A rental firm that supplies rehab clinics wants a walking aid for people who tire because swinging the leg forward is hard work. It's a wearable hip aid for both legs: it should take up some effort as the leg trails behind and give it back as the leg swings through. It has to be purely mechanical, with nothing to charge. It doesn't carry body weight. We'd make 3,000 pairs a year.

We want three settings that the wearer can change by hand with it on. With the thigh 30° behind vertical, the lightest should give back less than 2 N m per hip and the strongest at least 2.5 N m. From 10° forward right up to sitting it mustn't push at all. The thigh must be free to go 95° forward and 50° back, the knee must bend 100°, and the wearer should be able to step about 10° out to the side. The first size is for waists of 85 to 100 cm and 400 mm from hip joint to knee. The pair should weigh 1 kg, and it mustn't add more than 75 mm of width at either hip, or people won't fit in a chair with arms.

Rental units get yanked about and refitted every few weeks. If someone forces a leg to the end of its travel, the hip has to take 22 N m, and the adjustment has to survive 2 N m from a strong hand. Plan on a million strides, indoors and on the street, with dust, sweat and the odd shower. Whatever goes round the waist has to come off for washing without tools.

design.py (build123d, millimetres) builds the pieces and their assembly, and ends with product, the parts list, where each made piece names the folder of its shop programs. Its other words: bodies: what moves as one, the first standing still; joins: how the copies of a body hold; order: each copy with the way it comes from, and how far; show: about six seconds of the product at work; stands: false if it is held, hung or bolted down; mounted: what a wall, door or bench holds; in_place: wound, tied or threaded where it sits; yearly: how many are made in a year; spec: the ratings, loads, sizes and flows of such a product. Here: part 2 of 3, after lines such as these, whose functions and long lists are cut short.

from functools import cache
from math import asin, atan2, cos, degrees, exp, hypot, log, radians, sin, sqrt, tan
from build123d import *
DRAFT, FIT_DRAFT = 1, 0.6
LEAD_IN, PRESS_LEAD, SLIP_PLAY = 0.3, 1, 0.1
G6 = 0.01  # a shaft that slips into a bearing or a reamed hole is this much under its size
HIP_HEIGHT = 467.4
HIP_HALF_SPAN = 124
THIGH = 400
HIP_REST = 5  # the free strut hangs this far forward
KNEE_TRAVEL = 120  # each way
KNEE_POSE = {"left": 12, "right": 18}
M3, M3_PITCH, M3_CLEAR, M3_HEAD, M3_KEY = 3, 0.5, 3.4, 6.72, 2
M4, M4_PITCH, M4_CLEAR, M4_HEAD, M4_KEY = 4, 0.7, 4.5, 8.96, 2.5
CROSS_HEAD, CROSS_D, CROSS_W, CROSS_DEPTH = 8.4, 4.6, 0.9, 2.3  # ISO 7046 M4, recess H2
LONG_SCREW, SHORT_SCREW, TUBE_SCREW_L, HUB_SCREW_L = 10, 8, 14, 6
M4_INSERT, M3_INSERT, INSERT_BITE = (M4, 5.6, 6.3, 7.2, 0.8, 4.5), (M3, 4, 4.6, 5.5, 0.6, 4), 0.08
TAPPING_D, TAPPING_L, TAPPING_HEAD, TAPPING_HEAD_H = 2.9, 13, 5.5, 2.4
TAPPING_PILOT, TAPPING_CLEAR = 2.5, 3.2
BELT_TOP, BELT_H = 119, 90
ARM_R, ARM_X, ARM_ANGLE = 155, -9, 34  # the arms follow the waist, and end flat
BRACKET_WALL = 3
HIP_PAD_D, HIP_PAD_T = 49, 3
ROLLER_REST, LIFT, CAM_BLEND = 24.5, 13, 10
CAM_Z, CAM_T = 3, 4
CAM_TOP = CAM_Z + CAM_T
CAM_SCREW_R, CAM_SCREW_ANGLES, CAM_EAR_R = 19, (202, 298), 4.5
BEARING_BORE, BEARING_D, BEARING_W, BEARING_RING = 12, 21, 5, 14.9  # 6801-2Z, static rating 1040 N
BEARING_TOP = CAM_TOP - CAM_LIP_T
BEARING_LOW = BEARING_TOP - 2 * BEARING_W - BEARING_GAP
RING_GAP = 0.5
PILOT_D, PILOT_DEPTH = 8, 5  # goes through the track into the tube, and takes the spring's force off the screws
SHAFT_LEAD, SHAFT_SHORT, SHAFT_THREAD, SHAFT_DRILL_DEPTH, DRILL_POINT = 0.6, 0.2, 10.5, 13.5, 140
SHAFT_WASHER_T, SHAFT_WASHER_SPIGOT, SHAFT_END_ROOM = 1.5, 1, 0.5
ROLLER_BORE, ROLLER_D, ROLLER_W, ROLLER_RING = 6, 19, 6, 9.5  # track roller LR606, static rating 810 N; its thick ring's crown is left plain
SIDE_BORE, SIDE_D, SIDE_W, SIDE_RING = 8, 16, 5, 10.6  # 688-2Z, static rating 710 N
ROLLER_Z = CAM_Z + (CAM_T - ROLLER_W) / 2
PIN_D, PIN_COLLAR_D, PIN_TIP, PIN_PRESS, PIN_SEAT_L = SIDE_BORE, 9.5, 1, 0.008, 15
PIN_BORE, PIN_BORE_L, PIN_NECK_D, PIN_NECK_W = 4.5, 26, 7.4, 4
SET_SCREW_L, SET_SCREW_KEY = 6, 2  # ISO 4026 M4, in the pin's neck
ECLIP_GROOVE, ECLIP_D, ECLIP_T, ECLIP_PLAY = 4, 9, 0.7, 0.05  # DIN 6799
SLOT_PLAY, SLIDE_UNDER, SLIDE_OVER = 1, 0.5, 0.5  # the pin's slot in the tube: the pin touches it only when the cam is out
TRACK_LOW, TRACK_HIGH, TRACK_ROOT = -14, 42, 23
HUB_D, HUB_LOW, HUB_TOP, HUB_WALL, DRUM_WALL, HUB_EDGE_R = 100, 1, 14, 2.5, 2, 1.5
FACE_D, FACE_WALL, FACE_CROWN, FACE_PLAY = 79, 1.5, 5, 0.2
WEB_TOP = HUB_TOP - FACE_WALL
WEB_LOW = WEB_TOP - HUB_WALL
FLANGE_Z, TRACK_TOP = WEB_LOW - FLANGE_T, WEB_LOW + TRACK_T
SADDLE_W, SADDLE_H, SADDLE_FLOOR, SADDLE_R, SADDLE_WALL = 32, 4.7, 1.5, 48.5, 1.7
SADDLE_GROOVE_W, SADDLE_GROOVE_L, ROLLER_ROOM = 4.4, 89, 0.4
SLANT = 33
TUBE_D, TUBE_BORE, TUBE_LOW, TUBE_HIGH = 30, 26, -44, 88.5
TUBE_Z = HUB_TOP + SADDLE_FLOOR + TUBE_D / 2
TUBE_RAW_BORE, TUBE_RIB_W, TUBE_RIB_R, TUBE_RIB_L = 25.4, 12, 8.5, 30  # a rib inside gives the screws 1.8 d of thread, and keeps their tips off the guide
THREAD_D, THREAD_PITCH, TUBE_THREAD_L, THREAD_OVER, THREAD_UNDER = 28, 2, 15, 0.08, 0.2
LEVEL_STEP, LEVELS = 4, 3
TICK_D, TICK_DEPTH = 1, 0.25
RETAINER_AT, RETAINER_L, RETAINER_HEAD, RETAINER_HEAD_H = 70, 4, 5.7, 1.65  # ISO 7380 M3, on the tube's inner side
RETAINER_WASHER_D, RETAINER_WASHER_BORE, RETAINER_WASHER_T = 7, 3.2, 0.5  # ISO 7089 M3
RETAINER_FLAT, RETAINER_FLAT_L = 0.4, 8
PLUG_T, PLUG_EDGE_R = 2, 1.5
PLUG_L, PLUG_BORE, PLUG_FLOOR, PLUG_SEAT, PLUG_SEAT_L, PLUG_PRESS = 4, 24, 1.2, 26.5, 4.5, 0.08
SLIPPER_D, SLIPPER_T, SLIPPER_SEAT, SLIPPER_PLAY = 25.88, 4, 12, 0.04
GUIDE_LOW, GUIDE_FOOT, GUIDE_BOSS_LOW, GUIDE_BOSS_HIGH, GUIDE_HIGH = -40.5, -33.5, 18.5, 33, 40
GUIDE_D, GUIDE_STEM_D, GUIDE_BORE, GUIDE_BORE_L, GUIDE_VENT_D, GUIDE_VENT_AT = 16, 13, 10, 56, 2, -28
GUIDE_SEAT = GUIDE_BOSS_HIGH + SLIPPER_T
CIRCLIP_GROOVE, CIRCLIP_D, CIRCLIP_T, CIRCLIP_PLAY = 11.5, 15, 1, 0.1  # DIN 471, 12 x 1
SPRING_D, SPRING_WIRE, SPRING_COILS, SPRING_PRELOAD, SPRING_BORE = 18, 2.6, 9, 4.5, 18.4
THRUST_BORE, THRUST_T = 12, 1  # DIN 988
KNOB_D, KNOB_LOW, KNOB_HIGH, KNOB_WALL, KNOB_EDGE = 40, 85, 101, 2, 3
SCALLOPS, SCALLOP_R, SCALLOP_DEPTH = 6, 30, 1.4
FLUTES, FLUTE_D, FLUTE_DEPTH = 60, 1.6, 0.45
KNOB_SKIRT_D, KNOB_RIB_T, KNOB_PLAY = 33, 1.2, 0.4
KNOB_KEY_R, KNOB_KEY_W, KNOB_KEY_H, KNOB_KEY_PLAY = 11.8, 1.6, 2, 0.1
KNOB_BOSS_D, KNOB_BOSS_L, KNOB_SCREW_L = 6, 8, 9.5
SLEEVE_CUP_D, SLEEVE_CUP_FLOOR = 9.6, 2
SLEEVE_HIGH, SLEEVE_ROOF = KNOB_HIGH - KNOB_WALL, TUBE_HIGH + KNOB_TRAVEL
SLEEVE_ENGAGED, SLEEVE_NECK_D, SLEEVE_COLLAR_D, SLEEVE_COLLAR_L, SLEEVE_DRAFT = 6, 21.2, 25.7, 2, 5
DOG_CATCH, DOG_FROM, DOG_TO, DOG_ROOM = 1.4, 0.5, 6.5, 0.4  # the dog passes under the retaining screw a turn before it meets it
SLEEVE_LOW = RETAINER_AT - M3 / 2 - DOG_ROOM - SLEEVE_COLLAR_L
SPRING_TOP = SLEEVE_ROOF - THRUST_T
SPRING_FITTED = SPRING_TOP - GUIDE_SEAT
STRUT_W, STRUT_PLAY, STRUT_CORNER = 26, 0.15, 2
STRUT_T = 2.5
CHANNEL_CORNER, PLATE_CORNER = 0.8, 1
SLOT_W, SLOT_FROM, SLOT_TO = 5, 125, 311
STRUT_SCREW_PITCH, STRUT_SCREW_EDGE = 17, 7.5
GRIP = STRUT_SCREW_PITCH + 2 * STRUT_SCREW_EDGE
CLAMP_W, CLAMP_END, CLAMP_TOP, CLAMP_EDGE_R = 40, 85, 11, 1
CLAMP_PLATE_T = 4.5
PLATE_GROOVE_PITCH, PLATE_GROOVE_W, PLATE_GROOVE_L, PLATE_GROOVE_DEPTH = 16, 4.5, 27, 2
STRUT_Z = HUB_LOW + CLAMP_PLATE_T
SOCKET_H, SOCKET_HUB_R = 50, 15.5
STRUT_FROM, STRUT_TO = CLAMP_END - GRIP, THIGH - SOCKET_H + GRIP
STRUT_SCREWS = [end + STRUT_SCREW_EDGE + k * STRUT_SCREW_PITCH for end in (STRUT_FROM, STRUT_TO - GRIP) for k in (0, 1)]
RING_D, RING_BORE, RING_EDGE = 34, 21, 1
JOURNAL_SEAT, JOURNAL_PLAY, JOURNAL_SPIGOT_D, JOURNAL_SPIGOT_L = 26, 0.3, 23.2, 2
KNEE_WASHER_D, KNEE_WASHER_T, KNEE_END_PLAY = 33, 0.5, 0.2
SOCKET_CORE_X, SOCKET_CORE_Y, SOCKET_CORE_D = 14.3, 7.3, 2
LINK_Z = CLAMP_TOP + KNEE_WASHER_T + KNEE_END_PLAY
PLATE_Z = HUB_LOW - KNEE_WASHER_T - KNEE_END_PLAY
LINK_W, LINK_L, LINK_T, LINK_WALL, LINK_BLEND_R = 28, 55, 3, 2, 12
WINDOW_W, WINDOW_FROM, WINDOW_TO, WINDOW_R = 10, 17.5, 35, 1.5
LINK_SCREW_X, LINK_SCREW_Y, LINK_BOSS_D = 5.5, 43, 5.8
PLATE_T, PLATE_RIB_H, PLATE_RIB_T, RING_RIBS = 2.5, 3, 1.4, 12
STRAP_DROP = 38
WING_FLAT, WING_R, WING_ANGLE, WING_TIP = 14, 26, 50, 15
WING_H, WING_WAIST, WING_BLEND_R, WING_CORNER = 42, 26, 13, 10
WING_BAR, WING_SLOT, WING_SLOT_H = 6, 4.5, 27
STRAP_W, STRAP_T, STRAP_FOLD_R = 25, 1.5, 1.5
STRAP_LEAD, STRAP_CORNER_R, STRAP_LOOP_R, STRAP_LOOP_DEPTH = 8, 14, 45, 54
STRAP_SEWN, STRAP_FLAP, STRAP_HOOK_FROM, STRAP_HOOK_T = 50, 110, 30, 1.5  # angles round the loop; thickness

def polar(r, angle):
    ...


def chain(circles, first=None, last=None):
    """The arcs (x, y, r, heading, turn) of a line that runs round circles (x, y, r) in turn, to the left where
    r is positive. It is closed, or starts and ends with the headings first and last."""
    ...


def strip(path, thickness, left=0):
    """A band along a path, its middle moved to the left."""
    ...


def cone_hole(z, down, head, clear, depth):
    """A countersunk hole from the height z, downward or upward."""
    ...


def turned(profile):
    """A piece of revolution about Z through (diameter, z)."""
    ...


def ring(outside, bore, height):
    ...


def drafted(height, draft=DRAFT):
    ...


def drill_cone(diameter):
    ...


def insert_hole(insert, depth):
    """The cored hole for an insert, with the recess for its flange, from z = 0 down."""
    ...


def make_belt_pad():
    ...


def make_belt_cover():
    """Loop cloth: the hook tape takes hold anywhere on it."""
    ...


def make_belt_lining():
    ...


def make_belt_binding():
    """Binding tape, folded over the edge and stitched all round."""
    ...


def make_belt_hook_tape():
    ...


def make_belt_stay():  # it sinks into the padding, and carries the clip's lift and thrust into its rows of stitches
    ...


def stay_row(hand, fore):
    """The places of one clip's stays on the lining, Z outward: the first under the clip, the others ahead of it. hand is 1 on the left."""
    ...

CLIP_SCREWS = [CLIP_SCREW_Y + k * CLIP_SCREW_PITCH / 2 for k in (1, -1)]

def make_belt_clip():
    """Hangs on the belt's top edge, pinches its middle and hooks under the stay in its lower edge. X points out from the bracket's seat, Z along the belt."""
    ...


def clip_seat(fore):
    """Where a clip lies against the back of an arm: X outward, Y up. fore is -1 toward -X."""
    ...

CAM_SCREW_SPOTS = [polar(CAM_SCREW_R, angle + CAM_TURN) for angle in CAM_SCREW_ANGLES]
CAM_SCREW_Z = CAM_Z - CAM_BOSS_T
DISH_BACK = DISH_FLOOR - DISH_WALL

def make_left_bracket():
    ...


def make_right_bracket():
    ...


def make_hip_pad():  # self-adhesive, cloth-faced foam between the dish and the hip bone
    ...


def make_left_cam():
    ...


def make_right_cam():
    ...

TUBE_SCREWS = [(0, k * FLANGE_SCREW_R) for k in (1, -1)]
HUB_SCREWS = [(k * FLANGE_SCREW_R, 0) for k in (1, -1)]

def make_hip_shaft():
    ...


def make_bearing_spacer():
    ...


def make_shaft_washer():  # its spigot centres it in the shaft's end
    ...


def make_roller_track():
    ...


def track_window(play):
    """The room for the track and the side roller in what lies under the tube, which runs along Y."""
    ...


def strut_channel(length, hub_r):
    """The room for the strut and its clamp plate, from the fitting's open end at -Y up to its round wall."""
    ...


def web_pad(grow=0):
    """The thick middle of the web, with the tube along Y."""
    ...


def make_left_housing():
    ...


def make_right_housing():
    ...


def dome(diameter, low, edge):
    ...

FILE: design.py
def make_hub_face():
    """A shallow dome with a flat lane across it for the saddle."""
    lane = SADDLE_W + 2 * FACE_PLAY
    with BuildPart() as face:
        add(dome(FACE_D, WEB_TOP, HUB_TOP))
        with BuildSketch(Plane.XY.offset(HUB_TOP)):
            Rectangle(lane, HUB_D)
        extrude(amount=2 * FACE_CROWN, taper=-DRAFT, mode=Mode.SUBTRACT)
        with BuildPart(mode=Mode.SUBTRACT):
            add(dome(FACE_D - 2 * FACE_WALL, WEB_TOP - 1, WEB_TOP + FACE_PLAY))
            with BuildSketch(Plane.XY.offset(WEB_TOP - 1)):
                Rectangle(lane + 2 * FACE_WALL, HUB_D)
            extrude(amount=2 * FACE_CROWN, taper=-DRAFT, mode=Mode.SUBTRACT)
        with BuildSketch(Plane.XY.offset(WEB_TOP)):
            add(track_window(ROLLER_ROOM))
            add(web_pad(FACE_PLAY))
        extrude(amount=FACE_WALL, mode=Mode.SUBTRACT)
    return face.part


def make_tube_saddle():
    with BuildPart() as saddle:
        with BuildSketch(Plane.XY.offset(HUB_TOP)):
            Circle(SADDLE_R)
            Rectangle(SADDLE_W, HUB_D, mode=Mode.INTERSECT)
        extrude(amount=SADDLE_H, taper=DRAFT)
        fillet(saddle.edges().group_by(Axis.Z)[-1], CLAMP_EDGE_R)
        with Locations((0, 0, TUBE_Z)):
            Cylinder(TUBE_D / 2, HUB_D, rotation=(90, 0, 0), mode=Mode.SUBTRACT)
        # hollow underneath; the track's ends locate it
        low, high = TRACK_LOW - FACE_PLAY, TRACK_HIGH + FACE_PLAY
        with BuildSketch(Plane.XY.offset(HUB_TOP)):
            with GridLocations(SADDLE_W - 2 * SADDLE_WALL - SADDLE_GROOVE_W, 0, 2, 1):
                SlotOverall(SADDLE_GROOVE_L, SADDLE_GROOVE_W, rotation=90)
            with Locations((0, (TRACK_LOW + SIDE_D / 2 + high) / 2)):
                Rectangle(SADDLE_W - 2 * SADDLE_WALL - SADDLE_GROOVE_W, high - TRACK_LOW - SIDE_D / 2)
        extrude(amount=SADDLE_H - SADDLE_WALL, mode=Mode.SUBTRACT)
        end = ROLLER_REST + LIFT + SLIDE_OVER + SIDE_D / 2 + ROLLER_ROOM
        with BuildSketch(Plane.XY.offset(HUB_TOP)):
            with Locations((0, (low + end) / 2)):
                SlotOverall(end - low, SIDE_D + 2 * ROLLER_ROOM, rotation=90)
        extrude(amount=SADDLE_H, mode=Mode.SUBTRACT)
    return saddle.part


# ---------------------------------------------------------------- spring tube

TICKS = [KNOB_LOW + TICK_D / 2 - k * LEVEL_STEP for k in range(LEVELS)]


PIN_SLOT_W = PIN_COLLAR_D + SLOT_PLAY
PIN_SLOT_L, PIN_SLOT_AT = PIN_COLLAR_D + SLIDE_UNDER + LIFT + SLIDE_OVER, ROLLER_REST + (LIFT + SLIDE_OVER - SLIDE_UNDER) / 2
TUBE_FLAT = TRACK_TOP - TUBE_Z + TUBE_D / 2  # how deep the track's seat is cut
TUBE_FLATS = [(TUBE_FLAT, -TUBE_RIB_L / 2, PIN_SLOT_AT - PIN_SLOT_L / 2 + PIN_SLOT_W / 2),
              (RETAINER_FLAT, RETAINER_AT - RETAINER_FLAT_L / 2, RETAINER_AT + RETAINER_FLAT_L / 2)]


def make_spring_tube():
    rib = TUBE_RIB_L / 2
    with BuildPart() as tube:
        add(turned([(PLUG_SEAT + 2 * LEAD_IN, TUBE_LOW), (TUBE_D, TUBE_LOW), (TUBE_D, TUBE_HIGH), (THREAD_D, TUBE_HIGH),
                    (THREAD_D, TUBE_HIGH - TUBE_THREAD_L), (TUBE_BORE, TUBE_HIGH - TUBE_THREAD_L), (TUBE_BORE, rib), (TUBE_RAW_BORE, rib),
                    (TUBE_RAW_BORE, -rib), (TUBE_BORE, -rib), (TUBE_BORE, TUBE_LOW + PLUG_SEAT_L + PRESS_LEAD / 2),
                    (PLUG_SEAT, TUBE_LOW + PLUG_SEAT_L), (PLUG_SEAT, TUBE_LOW + LEAD_IN)]))
        # on the inner side: the rib, the seats for the track and the retaining screw, the pin's slot and the holes
        with BuildSketch():
            with Locations((-TUBE_RIB_R, 0)):
                Rectangle(TUBE_D, TUBE_RIB_W, align=(Align.MAX, Align.CENTER))
            Circle(TUBE_BORE / 2, mode=Mode.INTERSECT)
        extrude(amount=rib, both=True)
        for depth, low, high in TUBE_FLATS:
            with Locations((depth - TUBE_D / 2, 0, low)):
                Box(TUBE_D, TUBE_D, high - low, align=(Align.MAX, Align.CENTER, Align.MIN), mode=Mode.SUBTRACT)
        with BuildSketch(Plane.YZ):
            with Locations((0, PIN_SLOT_AT)):
                SlotOverall(PIN_SLOT_L, PIN_SLOT_W, rotation=90)
            Circle(PILOT_D / 2)
            with Locations(*TUBE_SCREWS, (0, RETAINER_AT)):
                Circle(M3 / 2)
        extrude(amount=-TUBE_D, mode=Mode.SUBTRACT)
        # level ticks, which the knob covers one after the other
        with Locations(*[(TUBE_D / 2 + TICK_D / 2 - TICK_DEPTH, 0, z) for z in TICKS]):
            Cylinder(TICK_D / 2, TUBE_D, rotation=(90, 0, 0), mode=Mode.SUBTRACT)
    return tube.part


def make_tube_plug():
    d, low, high = PLUG_SEAT + PLUG_PRESS, TUBE_LOW - PLUG_T, TUBE_LOW + PLUG_L
    with BuildPart() as plug:
        add(turned([(0, low), (TUBE_D, low), (TUBE_D, TUBE_LOW), (d, TUBE_LOW), (d, high - PRESS_LEAD), (d - 2 * LEAD_IN, high),
                    (PLUG_BORE, high), (PLUG_BORE, low + PLUG_FLOOR), (0, low + PLUG_FLOOR)]))
        fillet(plug.edges().group_by(Axis.Z)[0], PLUG_EDGE_R)
    return plug.part


CIRCLIP_HIGH = GUIDE_FOOT - SLIPPER_T - SLIPPER_PLAY
CIRCLIP_LOW = CIRCLIP_HIGH - CIRCLIP_T - CIRCLIP_PLAY


def make_spring_guide():  # a hollow rod that carries the roller pin between two slippers, and centres the spring
    seat, bore_end = SLIPPER_SEAT - SLIPPER_PLAY, GUIDE_LOW + GUIDE_BORE_L
    with BuildPart() as guide:
        add(turned([(GUIDE_BORE, GUIDE_LOW), (seat - 2 * LEAD_IN, GUIDE_LOW), (seat, GUIDE_LOW + LEAD_IN), (seat, CIRCLIP_LOW), (CIRCLIP_GROOVE, CIRCLIP_LOW),
                    (CIRCLIP_GROOVE, CIRCLIP_HIGH), (seat, CIRCLIP_HIGH), (seat, GUIDE_FOOT), (GUIDE_STEM_D, GUIDE_FOOT),
                    (GUIDE_STEM_D, GUIDE_BOSS_LOW - (GUIDE_D - GUIDE_STEM_D)), (GUIDE_D, GUIDE_BOSS_LOW), (GUIDE_D, GUIDE_BOSS_HIGH), (seat, GUIDE_BOSS_HIGH),
                    (seat, GUIDE_HIGH - SHAFT_LEAD), (seat - 2 * SHAFT_LEAD, GUIDE_HIGH), (M4, GUIDE_HIGH), (M4, ROLLER_REST), (0, ROLLER_REST),
                    (0, bore_end + drill_cone(GUIDE_BORE)), (GUIDE_BORE, bore_end)]))
        with BuildSketch(Plane.YZ):
            with Locations((0, ROLLER_REST)):
                Circle(PIN_D / 2)
            with Locations((0, GUIDE_VENT_AT)):
                Circle(GUIDE_VENT_D / 2)
        extrude(amount=GUIDE_D, both=True, mode=Mode.SUBTRACT)
    return guide.part


def make_guide_slipper():
    with BuildPart() as slipper:
        add(ring(SLIPPER_D, SLIPPER_SEAT, SLIPPER_T))
        chamfer(slipper.edges().filter_by(GeomType.CIRCLE).group_by(SortBy.RADIUS)[-1], LEAD_IN)
    return slipper.part


SIDE_Z = WEB_LOW
PIN_COLLAR_LOW, PIN_COLLAR_HIGH = SIDE_Z + SIDE_W, TUBE_Z - GUIDE_D / 2
PIN_HIGH = PIN_COLLAR_HIGH + PIN_SEAT_L
PIN_GROOVE_LOW = ROLLER_Z - ECLIP_T - ECLIP_PLAY
PIN_LOW = PIN_GROOVE_LOW - PIN_TIP


def make_roller_pin():  # slips into the guide up to its collar; the set screw in its neck holds it, and lets it out for service
    seat, side, shank, step = ROLLER_BORE - G6, SIDE_BORE + PIN_PRESS, PIN_D - G6, ROLLER_Z + ROLLER_W
    neck_low, neck_high, bore_end = TUBE_Z - PIN_NECK_W / 2, TUBE_Z + PIN_NECK_W / 2, PIN_HIGH - PIN_BORE_L
    with BuildPart() as pin:
        add(turned([(0, PIN_LOW), (seat - 2 * LEAD_IN, PIN_LOW), (seat, PIN_LOW + LEAD_IN), (seat, PIN_GROOVE_LOW), (ECLIP_GROOVE, PIN_GROOVE_LOW),
                    (ECLIP_GROOVE, ROLLER_Z), (seat, ROLLER_Z), (seat, step), (side - 2 * LEAD_IN, step), (side, step + LEAD_IN), (side, PIN_COLLAR_LOW),
                    (PIN_COLLAR_D, PIN_COLLAR_LOW), (PIN_COLLAR_D, PIN_COLLAR_HIGH), (shank, PIN_COLLAR_HIGH), (shank, neck_low), (PIN_NECK_D, neck_low),
                    (PIN_NECK_D, neck_high), (shank, neck_high), (shank, PIN_HIGH - SHAFT_LEAD), (shank - 2 * SHAFT_LEAD, PIN_HIGH),
                    (PIN_BORE, PIN_HIGH), (PIN_BORE, bore_end), (0, bore_end - drill_cone(PIN_BORE))]))
    return pin.part


def make_spring():  # 14.2 N/mm, shot-peened; at 30 degrees behind plumb the leg puts in 1.9, 2.7 or 3.4 N m and gets back 1.7, 2.3 or 3
    return ring(SPRING_D, SPRING_D - 2 * SPRING_WIRE, SPRING_FITTED)


SLEEVE_THREAD_LOW = TUBE_HIGH - SLEEVE_ENGAGED


KNOB_BOSS_LOW = SLEEVE_HIGH - KNOB_BOSS_L
KNOB_SCREW_Z = KNOB_BOSS_LOW - SLEEVE_CUP_FLOOR


def sleeve_bore():
    """The room for the spring, round the cup, and the screw's hole in the cup's floor."""
    mouth = SPRING_BORE + 2 * drafted(SLEEVE_ROOF - SLEEVE_LOW, FIT_DRAFT)
    return turned([(0, SLEEVE_LOW), (mouth, SLEEVE_LOW), (SPRING_BORE, SLEEVE_ROOF), (SLEEVE_CUP_D + 2 * drafted(SLEEVE_ROOF - KNOB_SCREW_Z), SLEEVE_ROOF),
                   (SLEEVE_CUP_D, KNOB_SCREW_Z), (TAPPING_CLEAR, KNOB_SCREW_Z), (TAPPING_CLEAR, KNOB_BOSS_LOW), (0, KNOB_BOSS_LOW)])


def knob_boss(play=0):
    tip, root = KNOB_BOSS_D + 2 * play, KNOB_BOSS_D + 2 * (play + drafted(KNOB_BOSS_L))
    return turned([(0, KNOB_BOSS_LOW), (tip, KNOB_BOSS_LOW), (root, SLEEVE_HIGH), (0, SLEEVE_HIGH)])


def knob_keys(play=0):
    with BuildSketch(mode=Mode.PRIVATE) as sketch:
        with PolarLocations(KNOB_KEY_R - play, SCALLOPS):
            Rectangle(KNOB_SKIRT_D / 2 - KNOB_KEY_R, KNOB_KEY_W + 2 * play, align=(Align.MIN, Align.CENTER))
    return sketch.sketch


def sleeve_seats():
    """The cup for the knob's boss and the notches for its keys, in the sleeve's head."""
    with BuildPart(mode=Mode.PRIVATE) as seats:
        add(knob_boss(KNOB_KEY_PLAY))
        with BuildSketch(Plane.XY.offset(SLEEVE_HIGH)):
            add(knob_keys(KNOB_KEY_PLAY))
        extrude(amount=SLEEVE_ROOF - LEAD_IN - SLEEVE_HIGH)
    return seats.part


def make_adjusting_sleeve():  # its dog meets the retaining screw side-on at level 1, its head the tube's end at level 3
    crest, collar = THREAD_D - THREAD_UNDER, SLEEVE_LOW + SLEEVE_COLLAR_L
    rise = lambda d, to=SLEEVE_NECK_D: drafted((d - to) / 2, SLEEVE_DRAFT)
    with BuildPart() as sleeve:
        add(turned([(0, SLEEVE_LOW), (SLEEVE_COLLAR_D - 2 * LEAD_IN, SLEEVE_LOW), (SLEEVE_COLLAR_D, SLEEVE_LOW + LEAD_IN),
                    (SLEEVE_COLLAR_D, collar - rise(SLEEVE_COLLAR_D)), (SLEEVE_NECK_D, collar), (SLEEVE_NECK_D, SLEEVE_THREAD_LOW - rise(SLEEVE_COLLAR_D)),
                    (SLEEVE_COLLAR_D, SLEEVE_THREAD_LOW), (crest, SLEEVE_THREAD_LOW + THREAD_PITCH / 2), (crest, TUBE_HIGH),
                    (SLEEVE_NECK_D, TUBE_HIGH + rise(crest)), (SLEEVE_NECK_D, SLEEVE_ROOF - rise(THREAD_D)),
                    (TUBE_D, SLEEVE_ROOF + rise(TUBE_D, THREAD_D)), (TUBE_D, SLEEVE_HIGH), (0, SLEEVE_HIGH)]))
        with BuildSketch(Plane.XY.offset(collar - SLEEVE_COLLAR_L / 2)):
            with Locations((0, DOG_FROM)):
                Rectangle(TUBE_D, DOG_TO - DOG_FROM, align=(Align.MAX, Align.MIN))
            Circle(SLEEVE_COLLAR_D / 2, mode=Mode.INTERSECT)
        extrude(amount=SLEEVE_COLLAR_L / 2 + DOG_ROOM + DOG_CATCH)
        with BuildPart(mode=Mode.SUBTRACT):  # the dog's face fits the screw
            with BuildSketch(Plane.YZ):
                with Locations((0, RETAINER_AT)):
                    Circle(M3 / 2)
            extrude(amount=-TUBE_D)
            Cylinder(SLEEVE_NECK_D / 2, 2 * SLEEVE_HIGH, mode=Mode.SUBTRACT)
        add(sleeve_bore(), mode=Mode.SUBTRACT)
        add(sleeve_seats(), mode=Mode.SUBTRACT)
    return sleeve.part


def knob_radius(angle):
    """How far out the knob's scalloped side lies."""
    off = radians((angle + 180 / SCALLOPS) % (360 / SCALLOPS) - 180 / SCALLOPS)
    centre = KNOB_D / 2 - SCALLOP_DEPTH + SCALLOP_R
    return min(KNOB_D / 2, centre * cos(off) - sqrt(SCALLOP_R ** 2 - (centre * sin(off)) ** 2))


def make_knob():
    """Six scallops, finely fluted all round, under a broad bevel."""
    height, top = KNOB_HIGH - KNOB_LOW, KNOB_D - 2 * drafted(KNOB_HIGH - KNOB_LOW)
    with BuildPart() as knob:
        add(turned([(0, KNOB_LOW), (KNOB_D, KNOB_LOW), (top, KNOB_HIGH - KNOB_EDGE), (top - 2 * KNOB_EDGE, KNOB_HIGH), (0, KNOB_HIGH)]))
        with BuildSketch(Plane.XY.offset(KNOB_LOW)):
            Circle(KNOB_SKIRT_D / 2)
            with PolarLocations(TUBE_D / 2 + KNOB_PLAY + drafted(height), SCALLOPS):
                Rectangle(KNOB_D, KNOB_RIB_T - drafted(height), align=(Align.MIN, Align.CENTER), mode=Mode.SUBTRACT)
        extrude(amount=height - KNOB_WALL, taper=DRAFT, mode=Mode.SUBTRACT)
        # keys and screw boss under the roof
        with BuildSketch(Plane.XY.offset(SLEEVE_HIGH)):
            add(knob_keys())
        extrude(amount=-KNOB_KEY_H)
        add(knob_boss())
        with BuildSketch(Plane.XY.offset(KNOB_BOSS_LOW)):
            Circle(TAPPING_PILOT / 2)
        extrude(amount=KNOB_BOSS_L, taper=FIT_DRAFT, mode=Mode.SUBTRACT)
        with Locations((0, 0, KNOB_LOW)):
            with PolarLocations(KNOB_D / 2 - SCALLOP_DEPTH + SCALLOP_R, SCALLOPS):
                Cylinder(SCALLOP_R, 3 * height, rotation=(0, -DRAFT, 0), mode=Mode.SUBTRACT)
            flutes = [(k + 0.5) * 360 / FLUTES for k in range(FLUTES)]
            with Locations(*[Rot(0, 0, angle) * Pos(knob_radius(angle) + FLUTE_D / 2 - FLUTE_DEPTH, 0) for angle in flutes]):
                Cylinder(FLUTE_D / 2, 3 * height, rotation=(0, -1.5 * DRAFT, 0), mode=Mode.SUBTRACT)
    return knob.part


# ---------------------------------------------------------------- strut and knee

def make_strut():
    with BuildPart() as strut:
        with BuildSketch():
            with Locations((0, -(STRUT_FROM + STRUT_TO) / 2)):
                RectangleRounded(STRUT_W, STRUT_TO - STRUT_FROM, STRUT_CORNER)
            with Locations((0, -(SLOT_FROM + SLOT_TO) / 2)):
                SlotOverall(SLOT_TO - SLOT_FROM, SLOT_W, rotation=90, mode=Mode.SUBTRACT)
            with Locations(*[(0, -y) for y in STRUT_SCREWS]):
                Circle(M4_CLEAR / 2, mode=Mode.SUBTRACT)
        extrude(amount=STRUT_T)
    return strut.part


def make_clamp_plate():
    with BuildPart() as plate:
        with BuildSketch():
            RectangleRounded(STRUT_W, GRIP, PLATE_CORNER)
        extrude(amount=CLAMP_PLATE_T, taper=DRAFT)
        with BuildSketch(Plane.XY.offset(CLAMP_PLATE_T)):
            with GridLocations(PLATE_GROOVE_PITCH, 0, 2, 1):
                SlotOverall(PLATE_GROOVE_L, PLATE_GROOVE_W, rotation=90)
        extrude(amount=-PLATE_GROOVE_DEPTH, taper=DRAFT, mode=Mode.SUBTRACT)
        with GridLocations(0, STRUT_SCREW_PITCH, 1, 2):  # the inserts go in from the back: the screws draw their flanges home
            add(insert_hole(M4_INSERT, CLAMP_PLATE_T), rotation=(180, 0, 0), mode=Mode.SUBTRACT)
    return plate.part


def journal_seat(z):
    """Seat and journal have the same draft, so that they bear over their whole length."""
    return JOURNAL_SEAT - 2 * drafted(CLAMP_TOP - z, FIT_DRAFT)


def make_knee_socket():
    with BuildPart() as socket:
        with BuildSketch(Plane.XY.offset(HUB_LOW)):
            Circle(RING_D / 2)
            Rectangle(RING_D, SOCKET_H, align=(Align.CENTER, Align.MIN))
        extrude(amount=CLAMP_TOP - HUB_LOW, taper=DRAFT)
        fillet(socket.edges().group_by(Axis.Z)[-1], CLAMP_EDGE_R)
        add(strut_channel(SOCKET_H, SOCKET_HUB_R), rotation=(0, 0, 180), mode=Mode.SUBTRACT)
        with Locations(*[(0, THIGH - y) for y in STRUT_SCREWS[2:]]):
            add(cone_hole(CLAMP_TOP, True, CROSS_HEAD, M4_CLEAR, LONG_SCREW), mode=Mode.SUBTRACT)
        add(turned([(0, HUB_LOW), (journal_seat(HUB_LOW), HUB_LOW), (journal_seat(CLAMP_TOP - LEAD_IN), CLAMP_TOP - LEAD_IN),
                    (JOURNAL_SEAT + 2 * LEAD_IN, CLAMP_TOP), (0, CLAMP_TOP)]), mode=Mode.SUBTRACT)
        with BuildSketch(Plane.XY.offset(HUB_LOW)):
            with Locations(*[(k * SOCKET_CORE_X, SOCKET_CORE_Y) for k in (1, -1)]):
                Circle(SOCKET_CORE_D / 2)
        extrude(amount=CLAMP_TOP - HUB_LOW - HUB_WALL, taper=DRAFT, mode=Mode.SUBTRACT)
    return socket.part


def make_knee_washer():
    return ring(KNEE_WASHER_D, JOURNAL_SEAT, KNEE_WASHER_T)


LINK_SCREW_SPOTS = [(k * LINK_SCREW_X, -LINK_SCREW_Y) for k in (1, -1)]


def link_outline():
    with BuildSketch(mode=Mode.PRIVATE) as sketch:
        Circle(RING_D / 2)
        with Locations((0, (LINK_W / 2 - LINK_L) / 2)):
            SlotCenterToCenter(LINK_L - LINK_W / 2, LINK_W, rotation=90)
        fillet([v for v in sketch.vertices() if abs(abs(v.X) - LINK_W / 2) < 0.01 and v.Y > -RING_D / 2], LINK_BLEND_R)
    return sketch.sketch


def link_window(grow=0):
    with BuildSketch(mode=Mode.PRIVATE) as sketch:
        with Locations((0, -(WINDOW_FROM + WINDOW_TO) / 2)):
            RectangleRounded(WINDOW_W + 2 * grow, WINDOW_TO - WINDOW_FROM + 2 * grow, WINDOW_R + grow)
    return sketch.sketch


def make_knee_link():
    """The outer cheek of the knee, with the hollow journal. Its spacer wall meets the socket at each end of travel."""
    depth, root, tip = LINK_Z - PLATE_Z, journal_seat(LINK_Z) - JOURNAL_PLAY, journal_seat(PLATE_Z + LEAD_IN) - JOURNAL_PLAY
    shoulder = (RING_D / 2 - drafted(depth) - LINK_W / 2 * cos(radians(KNEE_TRAVEL))) / sin(radians(KNEE_TRAVEL))
    with BuildPart() as link:
        with BuildSketch(Plane.XY.offset(LINK_Z)):
            add(link_outline())
        extrude(amount=LINK_T, taper=DRAFT)
        fillet(link.edges().group_by(Axis.Z)[-1], CLAMP_EDGE_R)
        with BuildSketch(Plane.XY.offset(LINK_Z)):
            add(link_outline())
            offset(amount=-LINK_WALL - drafted(depth), mode=Mode.SUBTRACT)
            with Locations((0, -shoulder)):
                Rectangle(2 * RING_D, LINK_L, align=(Align.CENTER, Align.MIN), mode=Mode.SUBTRACT)
            with Locations(*LINK_SCREW_SPOTS):
                Circle(LINK_BOSS_D / 2)
        extrude(amount=-depth, taper=DRAFT)
        add(turned([(0, LINK_Z), (root, LINK_Z), (tip, PLATE_Z + LEAD_IN), (tip - 2 * LEAD_IN, PLATE_Z), (JOURNAL_SPIGOT_D, PLATE_Z),
                    (JOURNAL_SPIGOT_D, PLATE_Z - JOURNAL_SPIGOT_L), (0, PLATE_Z - JOURNAL_SPIGOT_L)]))
        top = LINK_Z + LINK_T
        add(turned([(0, top), (RING_BORE + RING_EDGE, top), (RING_BORE - 2 * drafted(depth), top - RING_EDGE), (RING_BORE, PLATE_Z - JOURNAL_SPIGOT_L),
                    (0, PLATE_Z - JOURNAL_SPIGOT_L)]), mode=Mode.SUBTRACT)
        with BuildSketch(Plane.XY.offset(LINK_Z)):
            add(link_window())
        extrude(amount=LINK_T, taper=-DRAFT, mode=Mode.SUBTRACT)
        with BuildSketch(Plane.XY.offset(PLATE_Z)):
            with Locations(*LINK_SCREW_SPOTS):
                Circle(TAPPING_PILOT / 2)
        extrude(amount=depth, taper=FIT_DRAFT, mode=Mode.SUBTRACT)
    return link.part


WING_CENTRE = Vector(WING_FLAT, PLATE_Z - PLATE_T / 2 - WING_R)


def wing_point(along, out=0):
    """A place on the straight end of the +X wing, as (X, Z): along it from the bend, and outward from its middle."""
    return WING_CENTRE + polar(WING_R + out, 90 - WING_ANGLE) + polar(along, -WING_ANGLE)


WING_BAR_FROM = WING_TIP - WING_BAR + PLATE_T / 2

def make_leg_plate():
    """The ribbed inner cheek of the knee, with two wings that lie round the shin and take the strap."""
    back, reach = PLATE_Z - PLATE_T, wing_point(WING_TIP - PLATE_T / 2).X + PLATE_T / 2
    across = Plane.XZ.offset(STRAP_DROP)
    with BuildPart() as plate:
        with BuildSketch(across):
            add(strip((PLATE_RIB_T, [(WING_CENTRE.X, WING_CENTRE.Y, -WING_R, 0, -WING_ANGLE)], WING_TIP - PLATE_T / 2), PLATE_T))
            with Locations(wing_point(WING_TIP - PLATE_T / 2)):
                Circle(PLATE_T / 2)
        extrude(amount=WING_H, both=True)
        with BuildSketch(across):
            with Locations(Pos(wing_point(WING_BAR_FROM)) * Rot(0, 0, -WING_ANGLE)):
                Rectangle(WING_SLOT + PLATE_T / 2, 2 * PLATE_T, align=(Align.MAX, Align.CENTER))
                Circle(PLATE_T / 2, mode=Mode.SUBTRACT)
        extrude(amount=WING_SLOT_H / 2, both=True, mode=Mode.SUBTRACT)
        with BuildSketch(Plane.XY.offset(PLATE_Z + 1)) as outline:
            with Locations((0, -STRAP_DROP)):
                Polygon((0, -WING_WAIST / 2), (WING_FLAT, -WING_WAIST / 2), (2 * WING_FLAT, -WING_H / 2), (reach + 2, -WING_H / 2),
                        (reach + 2, WING_H / 2), (2 * WING_FLAT, WING_H / 2), (WING_FLAT, WING_WAIST / 2), (0, WING_WAIST / 2), align=None)
            fillet(outline.vertices().group_by(Axis.X)[-1], WING_CORNER)
            fillet(outline.vertices().filter_by_position(Axis.X, WING_FLAT + 1, 2 * WING_FLAT + 1), WING_BLEND_R)
        extrude(amount=-WING_H, taper=DRAFT, mode=Mode.INTERSECT)
        mirror(about=Plane.YZ)
        with BuildSketch(Plane.XY.offset(PLATE_Z)):
            add(link_outline())
        extrude(amount=-PLATE_T - PLATE_RIB_H, taper=DRAFT)
        # pockets between the rim, the ring's spokes and the cross of ribs
        with BuildSketch(Plane.XY.offset(back), mode=Mode.PRIVATE) as pockets:
            add(link_outline())
            offset(amount=-PLATE_RIB_T, mode=Mode.REPLACE)
            Circle(RING_D / 2, mode=Mode.SUBTRACT)
            add(link_window(PLATE_RIB_T), mode=Mode.SUBTRACT)
            with Locations((0, -WINDOW_TO - PLATE_RIB_T / 2), (0, -WINDOW_FROM - WINDOW_R - PLATE_RIB_T)):
                Rectangle(LINK_W, PLATE_RIB_T, mode=Mode.SUBTRACT)
            Rectangle(PLATE_RIB_T, 2 * LINK_L, mode=Mode.SUBTRACT)
        extrude(pockets.sketch, amount=-PLATE_RIB_H, mode=Mode.SUBTRACT)
        with BuildSketch(Plane.XY.offset(back)):
            Circle(RING_D / 2 - PLATE_RIB_T)
            Circle(RING_BORE / 2 + LINK_WALL, mode=Mode.SUBTRACT)
            with PolarLocations(RING_D / 2, RING_RIBS):
                Rectangle(RING_D / 2, PLATE_RIB_T, mode=Mode.SUBTRACT)
        extrude(amount=-PLATE_RIB_H, mode=Mode.SUBTRACT)
        seat, low = PLATE_Z - JOURNAL_SPIGOT_L - SLIP_PLAY, back - PLATE_RIB_H
        add(turned([(0, PLATE_Z), (JOURNAL_SPIGOT_D + JOURNAL_PLAY, PLATE_Z), (JOURNAL_SPIGOT_D + JOURNAL_PLAY, seat), (RING_BORE, seat),
                    (RING_BORE + 2 * drafted(seat - low), low), (0, low)]), mode=Mode.SUBTRACT)
        with BuildSketch(Plane.XY.offset(PLATE_Z)):
            add(link_window())
        extrude(amount=low - PLATE_Z, taper=-DRAFT, mode=Mode.SUBTRACT)
        with Locations(*[(x, y, PLATE_Z) for x, y in LINK_SCREW_SPOTS]):
            Hole(TAPPING_CLEAR / 2, PLATE_T)
    return plate.part


def strap_path():
    """From the sewn end round one wing's bar, round the shin, through the other wing and back over itself."""
    fold_r, fold = STRAP_FOLD_R + STRAP_T / 2, wing_point(WING_BAR_FROM)
    corner = wing_point(WING_BAR_FROM + STRAP_LEAD, -fold_r - STRAP_CORNER_R)
    loop, outer_r = (0, -STRAP_LOOP_DEPTH), STRAP_CORNER_R + 2 * fold_r
    circles = [(*loop, -STRAP_LOOP_R - STRAP_T - SLIP_PLAY), (-corner.X, corner.Y, -outer_r), (-fold.X, fold.Y, -fold_r), (-corner.X, corner.Y, STRAP_CORNER_R),
               (*loop, STRAP_LOOP_R), (corner.X, corner.Y, STRAP_CORNER_R), (fold.X, fold.Y, -fold_r), (corner.X, corner.Y, -outer_r),
               (*loop, -STRAP_LOOP_R - STRAP_T - STRAP_HOOK_T)]
    return STRAP_T, chain(circles, 90 + STRAP_SEWN, 270 - STRAP_FLAP), STRAP_LEAD


def make_leg_strap():
    with BuildPart() as strap:
        with BuildSketch():
            add(strip(strap_path(), STRAP_T))
        extrude(amount=STRAP_W / 2, both=True)
    return strap.part


STRAP_HOOK_LEFT = -(STRAP_T + STRAP_HOOK_T) / 2


def strap_hook_path():
    _, arcs, tail = strap_path()
    x, y, r, heading, turn = arcs[-1]
    return STRAP_HOOK_T, [(x, y, r, heading - STRAP_HOOK_FROM, turn + STRAP_HOOK_FROM)], tail


def make_strap_hook_tape():
    with BuildPart() as tape:
        with BuildSketch():
            add(strip(strap_hook_path(), STRAP_HOOK_T, STRAP_HOOK_LEFT))
        extrude(amount=STRAP_W / 2, both=True)
    return tape.part


# ---------------------------------------------------------------- standard parts

def countersunk_screw(d, head, key, length):
    with BuildPart() as screw:
        add(turned([(0, 0), (head, 0), (d, (d - head) / 2), (d, d / 10 - length), (0.8 * d, -length), (0, -length)]))
        with BuildSketch():
            RegularPolygon(key / 2, 6, major_radius=False)
        extrude(amount=-0.44 * d, mode=Mode.SUBTRACT)
    return screw.part


def cross_screw(length):
    with BuildPart() as screw:
        add(turned([(0, 0), (CROSS_HEAD, 0), (M4, (M4 - CROSS_HEAD) / 2), (M4, M4 / 10 - length), (0.8 * M4, -length), (0, -length)]))
        for plane in (Plane.XZ, Plane.YZ):
            with BuildSketch(plane):
                Polygon((-CROSS_D / 2, 0), (-CROSS_W, -CROSS_DEPTH), (CROSS_W, -CROSS_DEPTH), (CROSS_D / 2, 0), align=None)
            extrude(amount=CROSS_W / 2, both=True, mode=Mode.SUBTRACT)
    return screw.part


def make_set_screw():
    with BuildPart() as screw:
        add(turned([(0, 0), (M4, 0), (M4, 0.12 * M4 - SET_SCREW_L), (0.76 * M4, -SET_SCREW_L), (0, -SET_SCREW_L)]))
        with BuildSketch():
            RegularPolygon(SET_SCREW_KEY / 2, 6, major_radius=False)
        extrude(amount=-M4 / 2, mode=Mode.SUBTRACT)
    return screw.part


def make_retaining_screw():
    with BuildPart() as screw:
        with BuildSketch(Plane.XZ):
            with BuildLine():
                head = Polyline((0.4 * M3, RETAINER_HEAD_H), (0, RETAINER_HEAD_H), (0, -RETAINER_L), (M3 / 2 - LEAD_IN, -RETAINER_L),
                                (M3 / 2, LEAD_IN - RETAINER_L), (M3 / 2, 0), (RETAINER_HEAD / 2, 0), (RETAINER_HEAD / 2, LEAD_IN))
                RadiusArc(head @ 0, head @ 1, M3)
            make_face()
        revolve(axis=Axis.Z)
        with BuildSketch(Plane.XY.offset(RETAINER_HEAD_H)):
            RegularPolygon(M3_KEY / 2, 6, major_radius=False)
        extrude(amount=-0.35 * M3, mode=Mode.SUBTRACT)
    return screw.part


def tapping_screw(length):
    with BuildPart() as screw:
        add(turned([(0, TAPPING_HEAD_H), (0.65 * TAPPING_HEAD, TAPPING_HEAD_H), (TAPPING_HEAD, TAPPING_HEAD_H - 1), (TAPPING_HEAD, 0), (TAPPING_D, 0),
                    (TAPPING_D, 0.8 * TAPPING_D - length), (0.2 * TAPPING_D, -length), (0, -length)]))
        with BuildSketch(Plane.XY.offset(TAPPING_HEAD_H)):
            for angle in (0, 90):
                Rectangle(TAPPING_D, 0.7, rotation=angle)
        extrude(amount=-1.3, mode=Mode.SUBTRACT)
    return screw.part


def flanged_insert(d, hole, knurl, flange, flange_t, length):
    body = hole + INSERT_BITE
    return turned([(d, 0), (flange, 0), (flange, -flange_t), (body, -flange_t), (body, LEAD_IN - length), (hole - LEAD_IN, -length), (d, -length)])


def make_circlip():
    with BuildPart() as clip:
        with BuildSketch():
            Circle(CIRCLIP_D / 2)
            Circle(CIRCLIP_GROOVE / 2, mode=Mode.SUBTRACT)
            Rectangle(CIRCLIP_D, CIRCLIP_T, align=(Align.MIN, Align.CENTER), mode=Mode.SUBTRACT)
        extrude(amount=CIRCLIP_T)
    return clip.part


def make_e_clip():
    with BuildPart() as clip:
        with BuildSketch():
            Circle(ECLIP_D / 2)
            Circle(ECLIP_GROOVE / 2, mode=Mode.SUBTRACT)
            Rectangle(ECLIP_D, 0.85 * ECLIP_GROOVE, align=(Align.MIN, Align.CENTER), mode=Mode.SUBTRACT)
        extrude(amount=ECLIP_T)
    return clip.part


# ---------------------------------------------------------------- the frames of both units

class Unit:
    """The places of one leg unit. hand is 1 on the left, where the unit's X points to the rear, and -1 on the right."""

    def __init__(self, name, number, hand):
        self.name, self.number, self.hand = name, number, hand
        self.hip = Pos(0, -hand * HIP_HALF_SPAN, HIP_HEIGHT) * Rot(90, 90 - 90 * hand, 0)
        self.leg = self.hip * Rot(0, 0, -hand * HIP_REST)
        self.slant = self.leg * Rot(0, 0, -hand * SLANT)
        self.tube = self.slant * Plane((0, 0, TUBE_Z), x_dir=(0, 0, 1), z_dir=(0, 1, 0)).location
        self.retainer = self.tube * Pos(RETAINER_FLAT - TUBE_D / 2, 0, RETAINER_AT) * Rot(0, -90, 0)
        self.pin = self.slant * Pos(0, ROLLER_REST)
        self.knee = self.leg * Pos(0, -THIGH)
        self.shin = self.knee * Rot(0, 0, -hand * KNEE_POSE[name])
        self.strap = self.shin * Pos(0, -STRAP_DROP) * Rot(0, 0, 90 - 90 * hand) * Rot(90, 0, 0)
        self.clips = [self.hip * Pos((hand - 1) * ARM_X, 0, 0) * clip_seat(fore * hand) for fore in (-1, 1)]
        self.stays = [BELT * place for fore in (-1, 1) for place in stay_row(hand, fore)]
        self.cam_screws = [self.hip * Pos(hand * at.X, at.Y, CAM_SCREW_Z) * FLIP for at in CAM_SCREW_SPOTS]
        self.plates = [self.leg * Pos(0, -end - GRIP / 2, HUB_LOW) for end in (STRUT_FROM, STRUT_TO - GRIP)]

    def copy(self, piece):
        return f"{piece}-{self.number}"

    def copies(self, piece, each):
        return [f"{piece}-{(self.number - 1) * each + k + 1}" for k in range(each)]


FLIP = Rot(180, 0, 0)
BELT = Pos(0, 0, HIP_HEIGHT + BELT_TOP - BELT_H)
LEFT, RIGHT = UNITS = Unit("left", 1, 1), Unit("right", 2, -1)
BEARING_SEATS = (BEARING_TOP - BEARING_W, BEARING_LOW)

if __name__ == "__main__":
    stay, clip, hip_pad = make_belt_stay(), make_belt_clip(), make_hip_pad()
    shaft, spacer, shaft_washer = make_hip_shaft(), make_bearing_spacer(), make_shaft_washer()
    face, saddle, track, tube, plug = make_hub_face(), make_tube_saddle(), make_roller_track(), make_spring_tube(), make_tube_plug()
    guide, slipper, pin = make_spring_guide(), make_guide_slipper(), make_roller_pin()
    spring, sleeve, knob = make_spring(), make_adjusting_sleeve(), make_knob()
    strut, clamp_plate, socket, knee_washer = make_strut(), make_clamp_plate(), make_knee_socket(), make_knee_washer()
    link, leg_plate, strap, strap_hook = make_knee_link(), make_leg_plate(), make_leg_strap(), make_strap_hook_tape()
    strut_screw, clip_screw, set_screw = cross_screw(LONG_SCREW), cross_screw(SHORT_SCREW), make_set_screw()
    shaft_screw, cam_screw = (countersunk_screw(M4, M4_HEAD, M4_KEY, length) for length in (LONG_SCREW, SHORT_SCREW))
    tube_screw, hub_screw = (countersunk_screw(M3, M3_HEAD, M3_KEY, length) for length in (TUBE_SCREW_L, HUB_SCREW_L))
    retainer, link_screw, knob_screw = make_retaining_screw(), tapping_screw(TAPPING_L), tapping_screw(KNOB_SCREW_L)
    insert, hub_insert = flanged_insert(*M4_INSERT), flanged_insert(*M3_INSERT)
    e_clip, circlip, thrust_washer = make_e_clip(), make_circlip(), ring(SPRING_D, THRUST_BORE, THRUST_T)
    side_inner, side_outer = ring(SIDE_RING, SIDE_BORE, SIDE_W), ring(SIDE_D, SIDE_RING + RING_GAP, SIDE_W)
    bearing_inner, bearing_outer = ring(BEARING_RING, BEARING_BORE, BEARING_W), ring(BEARING_D, BEARING_RING + RING_GAP, BEARING_W)
    roller_inner, roller_outer = ring(ROLLER_RING, ROLLER_BORE, ROLLER_W), ring(ROLLER_D, ROLLER_RING + RING_GAP, ROLLER_W)
    retainer_washer = ring(RETAINER_WASHER_D, RETAINER_WASHER_BORE, RETAINER_WASHER_T)
    clips = [place for unit in UNITS for place in unit.clips]

    assembly = Compound(children=[
        BELT * make_belt_pad(),  # Belt pad-1
        BELT * make_belt_cover(),  # Belt cover-1
        BELT * make_belt_lining(),  # Belt lining-1
        BELT * make_belt_binding(),  # Belt binding-1
        BELT * make_belt_hook_tape(),  # Belt hook tape-1
        *[place * stay for unit in UNITS for place in unit.stays],  # Belt stay
        *[place * clip for place in clips],  # Belt clip
        *[place * Pos(0, y) * Rot(0, 90, 0) * insert for place in clips for y in CLIP_SCREWS],  # Clip insert
        *[place * Pos(BRACKET_WALL, y) * Rot(0, 90, 0) * clip_screw for place in clips for y in CLIP_SCREWS],  # Clip screw
        LEFT.hip * make_left_bracket(),  # Left bracket-1
        RIGHT.hip * make_right_bracket(),  # Right bracket-1
        *[unit.hip * Pos(0, 0, DISH_BACK - HIP_PAD_T) * hip_pad for unit in UNITS],  # Hip pad
        LEFT.slant * make_left_cam(),  # Left cam-1
        RIGHT.slant * make_right_cam(),  # Right cam-1
        *[place * cam_screw for unit in UNITS for place in unit.cam_screws],  # Cam screw
        *[unit.hip * Pos(0, 0, z) * bearing_outer for unit in UNITS for z in BEARING_SEATS],  # Hip bearing outer ring
        *[unit.hip * Pos(0, 0, z) * bearing_inner for unit in UNITS for z in BEARING_SEATS],  # Hip bearing inner ring
        *[unit.hip * Pos(0, 0, (BEARING_LOW + BEARING_TOP) / 2) * spacer for unit in UNITS],  # Bearing spacer
        *[unit.slant * shaft for unit in UNITS],  # Hip shaft
        *[unit.hip * Pos(0, 0, BEARING_LOW - SHAFT_WASHER_T) * FLIP * shaft_washer for unit in UNITS],  # Shaft washer
        *[unit.hip * Pos(0, 0, BEARING_LOW - SHAFT_WASHER_T) * FLIP * shaft_screw for unit in UNITS],  # Shaft screw
        LEFT.leg * make_left_housing(),  # Left housing-1
        RIGHT.leg * make_right_housing(),  # Right housing-1
        *[unit.slant * Pos(x, y, WEB_LOW + M3_INSERT[-1]) * hub_insert for unit in UNITS for x, y in HUB_SCREWS],  # Hub insert
        *[unit.slant * Pos(x, y, FLANGE_Z) * FLIP * hub_screw for unit in UNITS for x, y in HUB_SCREWS],  # Hub screw
        *[unit.slant * track for unit in UNITS],  # Roller track
        *[unit.slant * face for unit in UNITS],  # Hub face
        *[unit.slant * saddle for unit in UNITS],  # Tube saddle
        *[unit.tube * tube for unit in UNITS],  # Spring tube
        *[unit.slant * Pos(x, y, FLANGE_Z) * FLIP * tube_screw for unit in UNITS for x, y in TUBE_SCREWS],  # Tube screw
        *[unit.tube * plug for unit in UNITS],  # Tube plug
        *[unit.tube * guide for unit in UNITS],  # Spring guide
        *[unit.tube * Pos(0, 0, z) * slipper for unit in UNITS for z in (GUIDE_BOSS_HIGH, GUIDE_FOOT - SLIPPER_T)],  # Guide slipper
        *[unit.tube * Pos(0, 0, CIRCLIP_HIGH - CIRCLIP_T) * circlip for unit in UNITS],  # Slipper circlip
        *[unit.pin * pin for unit in UNITS],  # Roller pin
        *[unit.tube * Pos(0, 0, ROLLER_REST + PIN_NECK_D / 2 + SET_SCREW_L) * set_screw for unit in UNITS],  # Pin screw
        *[unit.pin * Pos(0, 0, SIDE_Z) * side_inner for unit in UNITS],  # Side roller inner ring
        *[unit.pin * Pos(0, 0, SIDE_Z) * side_outer for unit in UNITS],  # Side roller outer ring
        *[unit.pin * Pos(0, 0, ROLLER_Z) * roller_inner for unit in UNITS],  # Roller inner ring
        *[unit.pin * Pos(0, 0, ROLLER_Z) * roller_outer for unit in UNITS],  # Roller outer ring
        *[unit.pin * Pos(0, 0, ROLLER_Z - ECLIP_T) * e_clip for unit in UNITS],  # Roller clip
        *[unit.tube * Pos(0, 0, GUIDE_SEAT) * spring for unit in UNITS],  # Spring
        *[unit.tube * Pos(0, 0, SPRING_TOP) * thrust_washer for unit in UNITS],  # Thrust washer
        *[unit.tube * sleeve for unit in UNITS],  # Adjusting sleeve
        *[unit.tube * knob for unit in UNITS],  # Knob
        *[unit.tube * Pos(0, 0, KNOB_SCREW_Z) * FLIP * knob_screw for unit in UNITS],  # Knob screw
        *[unit.retainer * retainer_washer for unit in UNITS],  # Retaining washer
        *[unit.retainer * Pos(0, 0, RETAINER_WASHER_T) * retainer for unit in UNITS],  # Retaining screw
        *[unit.leg * Pos(0, 0, STRUT_Z) * strut for unit in UNITS],  # Strut
        *[place * clamp_plate for unit in UNITS for place in unit.plates],  # Clamp plate
        *[unit.leg * Pos(0, -y, HUB_LOW) * FLIP * insert for unit in UNITS for y in STRUT_SCREWS],  # Clamp insert
        *[unit.leg * Pos(0, -y, CLAMP_TOP) * strut_screw for unit in UNITS for y in STRUT_SCREWS],  # Strut screw
        *[unit.knee * socket for unit in UNITS],  # Knee socket
        *[unit.knee * Pos(0, 0, z) * knee_washer for unit in UNITS for z in (CLAMP_TOP, HUB_LOW - KNEE_WASHER_T)],  # Knee washer
        *[unit.shin * link for unit in UNITS],  # Knee link
        *[unit.shin * leg_plate for unit in UNITS],  # Leg plate
        *[unit.shin * Pos(x, y, PLATE_Z - PLATE_T) * FLIP * link_screw for unit in UNITS for x, y in LINK_SCREW_SPOTS],  # Link screw
        *[unit.strap * strap for unit in UNITS],  # Leg strap
        *[unit.strap * strap_hook for unit in UNITS],  # Strap hook tape
    ])


# ---------------------------------------------------------------- the product

def moulded(material, finish="#2b2b2f plastic"):
    return {"material": material, "finish": finish}


def thread(male, d, pitch, start, end):
    return {"male": male, "d": d, "pitch": pitch, "from": list(start), "to": list(end)}


def cam_words(hand):
    spots = [polar(CAM_SCREW_R, angle) for angle in CAM_SCREW_ANGLES]
    return {"material": "sintered steel", "finish": "blackened steel",
            "threads": [thread(False, M4, M4_PITCH, (hand * at.X, at.Y, CAM_Z), (hand * at.X, at.Y, CAM_TOP)) for at in spots]}


def insert_words(insert, pitch):
    d, hole, knurl, _, _, length = insert
    return {"bought": f"flanged heat-set insert M{d} x {length}, knurl {knurl} for a {hole} hole", "material": "stainless steel 304",
            "finish": "stainless steel", "threads": [thread(False, d, pitch, (0, 0, 0), (0, 0, -length))]}


def cross_screw_words(length):
    return {"bought": f"cross-recessed countersunk screw ISO 7046 M{M4} x {length}", "material": "bolt steel 23MnB4", "finish": "blackened steel",
            "threads": [thread(True, M4, M4_PITCH, (0, 0, (M4 - CROSS_HEAD) / 2), (0, 0, -length))]}


CLOTH = {"material": "fabric", "finish": "#17171a fabric"}
MADE = {
    "Belt pad": {"material": "foam", "finish": "black foam"},
    "Belt cover": CLOTH,
    "Belt lining": CLOTH,
    "Belt hook tape": CLOTH,
    "Belt stay": {"material": "PP", "finish": "black plastic"},
    "Belt clip": moulded("PA6-GF30"),
    "Left bracket": moulded("PA6-GF30"),
    "Right bracket": moulded("PA6-GF30"),
    "Hip pad": {"material": "foam", "finish": "black foam"},
    "Left cam": cam_words(1),
    "Right cam": cam_words(-1),
    "Bearing spacer": {"material": "aluminium 6061-T6", "finish": "aluminium"},
    "Hip shaft": {"material": "aluminium 7075-T6", "finish": "aluminium"},
    "Shaft washer": {"material": "aluminium 6061-T6", "finish": "aluminium"},
    "Left housing": moulded("PA6-GF30", "#3c3c42 plastic"),
    "Right housing": moulded("PA6-GF30", "#3c3c42 plastic"),
    "Roller track": {"material": "aluminium 7075-T6", "finish": "aluminium"},
    "Hub face": moulded("ABS", "#77777f plastic"),
    "Tube saddle": moulded("ABS", "black plastic"),
    "Spring tube": {"material": "aluminium 6061-T6", "finish": "#141416 anodised",
                    "threads": [thread(False, THREAD_D, THREAD_PITCH, (0, 0, TUBE_HIGH), (0, 0, TUBE_HIGH - TUBE_THREAD_L))]},
    "Tube plug": {"material": "aluminium 6061-T6", "finish": "#141416 anodised"},
    "Spring guide": {"material": "aluminium 6061-T6", "finish": "aluminium"},
    "Guide slipper": {"material": "acetal (POM)", "finish": "white plastic"},
    "Roller pin": {"material": "alloy steel 42CrMo4", "finish": "blackened steel"},
    "Spring": {"material": "spring steel", "finish": "steel"},
    "Adjusting sleeve": {**moulded("PA6-GF30", "#45454b plastic"),
                         "threads": [thread(True, THREAD_D, THREAD_PITCH, (0, 0, SLEEVE_THREAD_LOW), (0, 0, TUBE_HIGH))]},
    "Knob": moulded("ABS", "#45454b plastic"),
    "Strut": {"material": "aluminium 7075-T6", "finish": "#5a5a60 anodised"},
    "Clamp plate": moulded("PA6", "#3c3c42 plastic"),
    "Knee socket": moulded("PA6", "#3c3c42 plastic"),
    "Knee washer": {"material": "PET", "finish": "black plastic"},
    "Knee link": moulded("PA6-GF30", "#3c3c42 plastic"),
    "Leg plate": moulded("PA6"),
    "Leg strap": CLOTH,
    "Strap hook tape": CLOTH,
}
BLACK = {"finish": "blackened steel"}
TRACK_ROLLER = {"bought": "track roller bearing LR606-2RSR", "material": "bearing steel 100Cr6", "finish": "steel"}
BOUGHT = {
    "Belt binding": {"bought": "nylon binding tape 25 mm", "material": "fabric", "finish": "#26262a fabric"},
    "Clip insert": insert_words(M4_INSERT, M4_PITCH),
    "Clamp insert": insert_words(M4_INSERT, M4_PITCH),
    "Hub insert": insert_words(M3_INSERT, M3_PITCH),
    "Clip screw": cross_screw_words(SHORT_SCREW),
    "Strut screw": cross_screw_words(LONG_SCREW),
    "Cam screw": {"bought": f"ISO10642 M{M4}x{SHORT_SCREW}", **BLACK},
    "Shaft screw": {"bought": f"ISO10642 M{M4}x{LONG_SCREW}", **BLACK},
    "Tube screw": {"bought": f"ISO10642 M{M3}x{TUBE_SCREW_L}", **BLACK},
    "Hub screw": {"bought": f"ISO10642 M{M3}x{HUB_SCREW_L}", **BLACK},
    "Pin screw": {"bought": f"ISO4026 M{M4}x{SET_SCREW_L}", **BLACK},
    "Retaining screw": {"bought": f"ISO7380 M{M3}x{RETAINER_L}", **BLACK},
    "Retaining washer": {"bought": f"ISO7089 M{M3}", **BLACK},
    "Knob screw": {"bought": f"TAPPING {TAPPING_D}x{KNOB_SCREW_L}", **BLACK},
    "Link screw": {"bought": f"TAPPING {TAPPING_D}x{TAPPING_L}", **BLACK},
    "Hip bearing inner ring": {"bought": "BEARING 6801"},
    "Hip bearing outer ring": {"bought": "BEARING 6801"},
    "Roller inner ring": TRACK_ROLLER,
    "Roller outer ring": TRACK_ROLLER,
    "Side roller inner ring": {"bought": "BEARING 688"},
    "Side roller outer ring": {"bought": "BEARING 688"},
    "Roller clip": {"bought": f"DIN6799 {ECLIP_GROOVE}"},
    "Slipper circlip": {"bought": f"circlip DIN 471 {SLIPPER_SEAT} x {CIRCLIP_T}", "material": "spring steel", "flexible": True, **BLACK},
    "Thrust washer": {"bought": f"shim washer DIN 988 {THRUST_BORE} x {SPRING_D} x {THRUST_T}", "material": "steel C45", "finish": "steel"},
}


def spot(place, x=0, y=0, z=0):
    return [round(v, 4) for v in (place * Pos(x, y, z)).position]


def way(place, x=0, y=0, z=0):
    return [round(v, 6) for v in (place * Pos(x, y, z)).position - place.position]
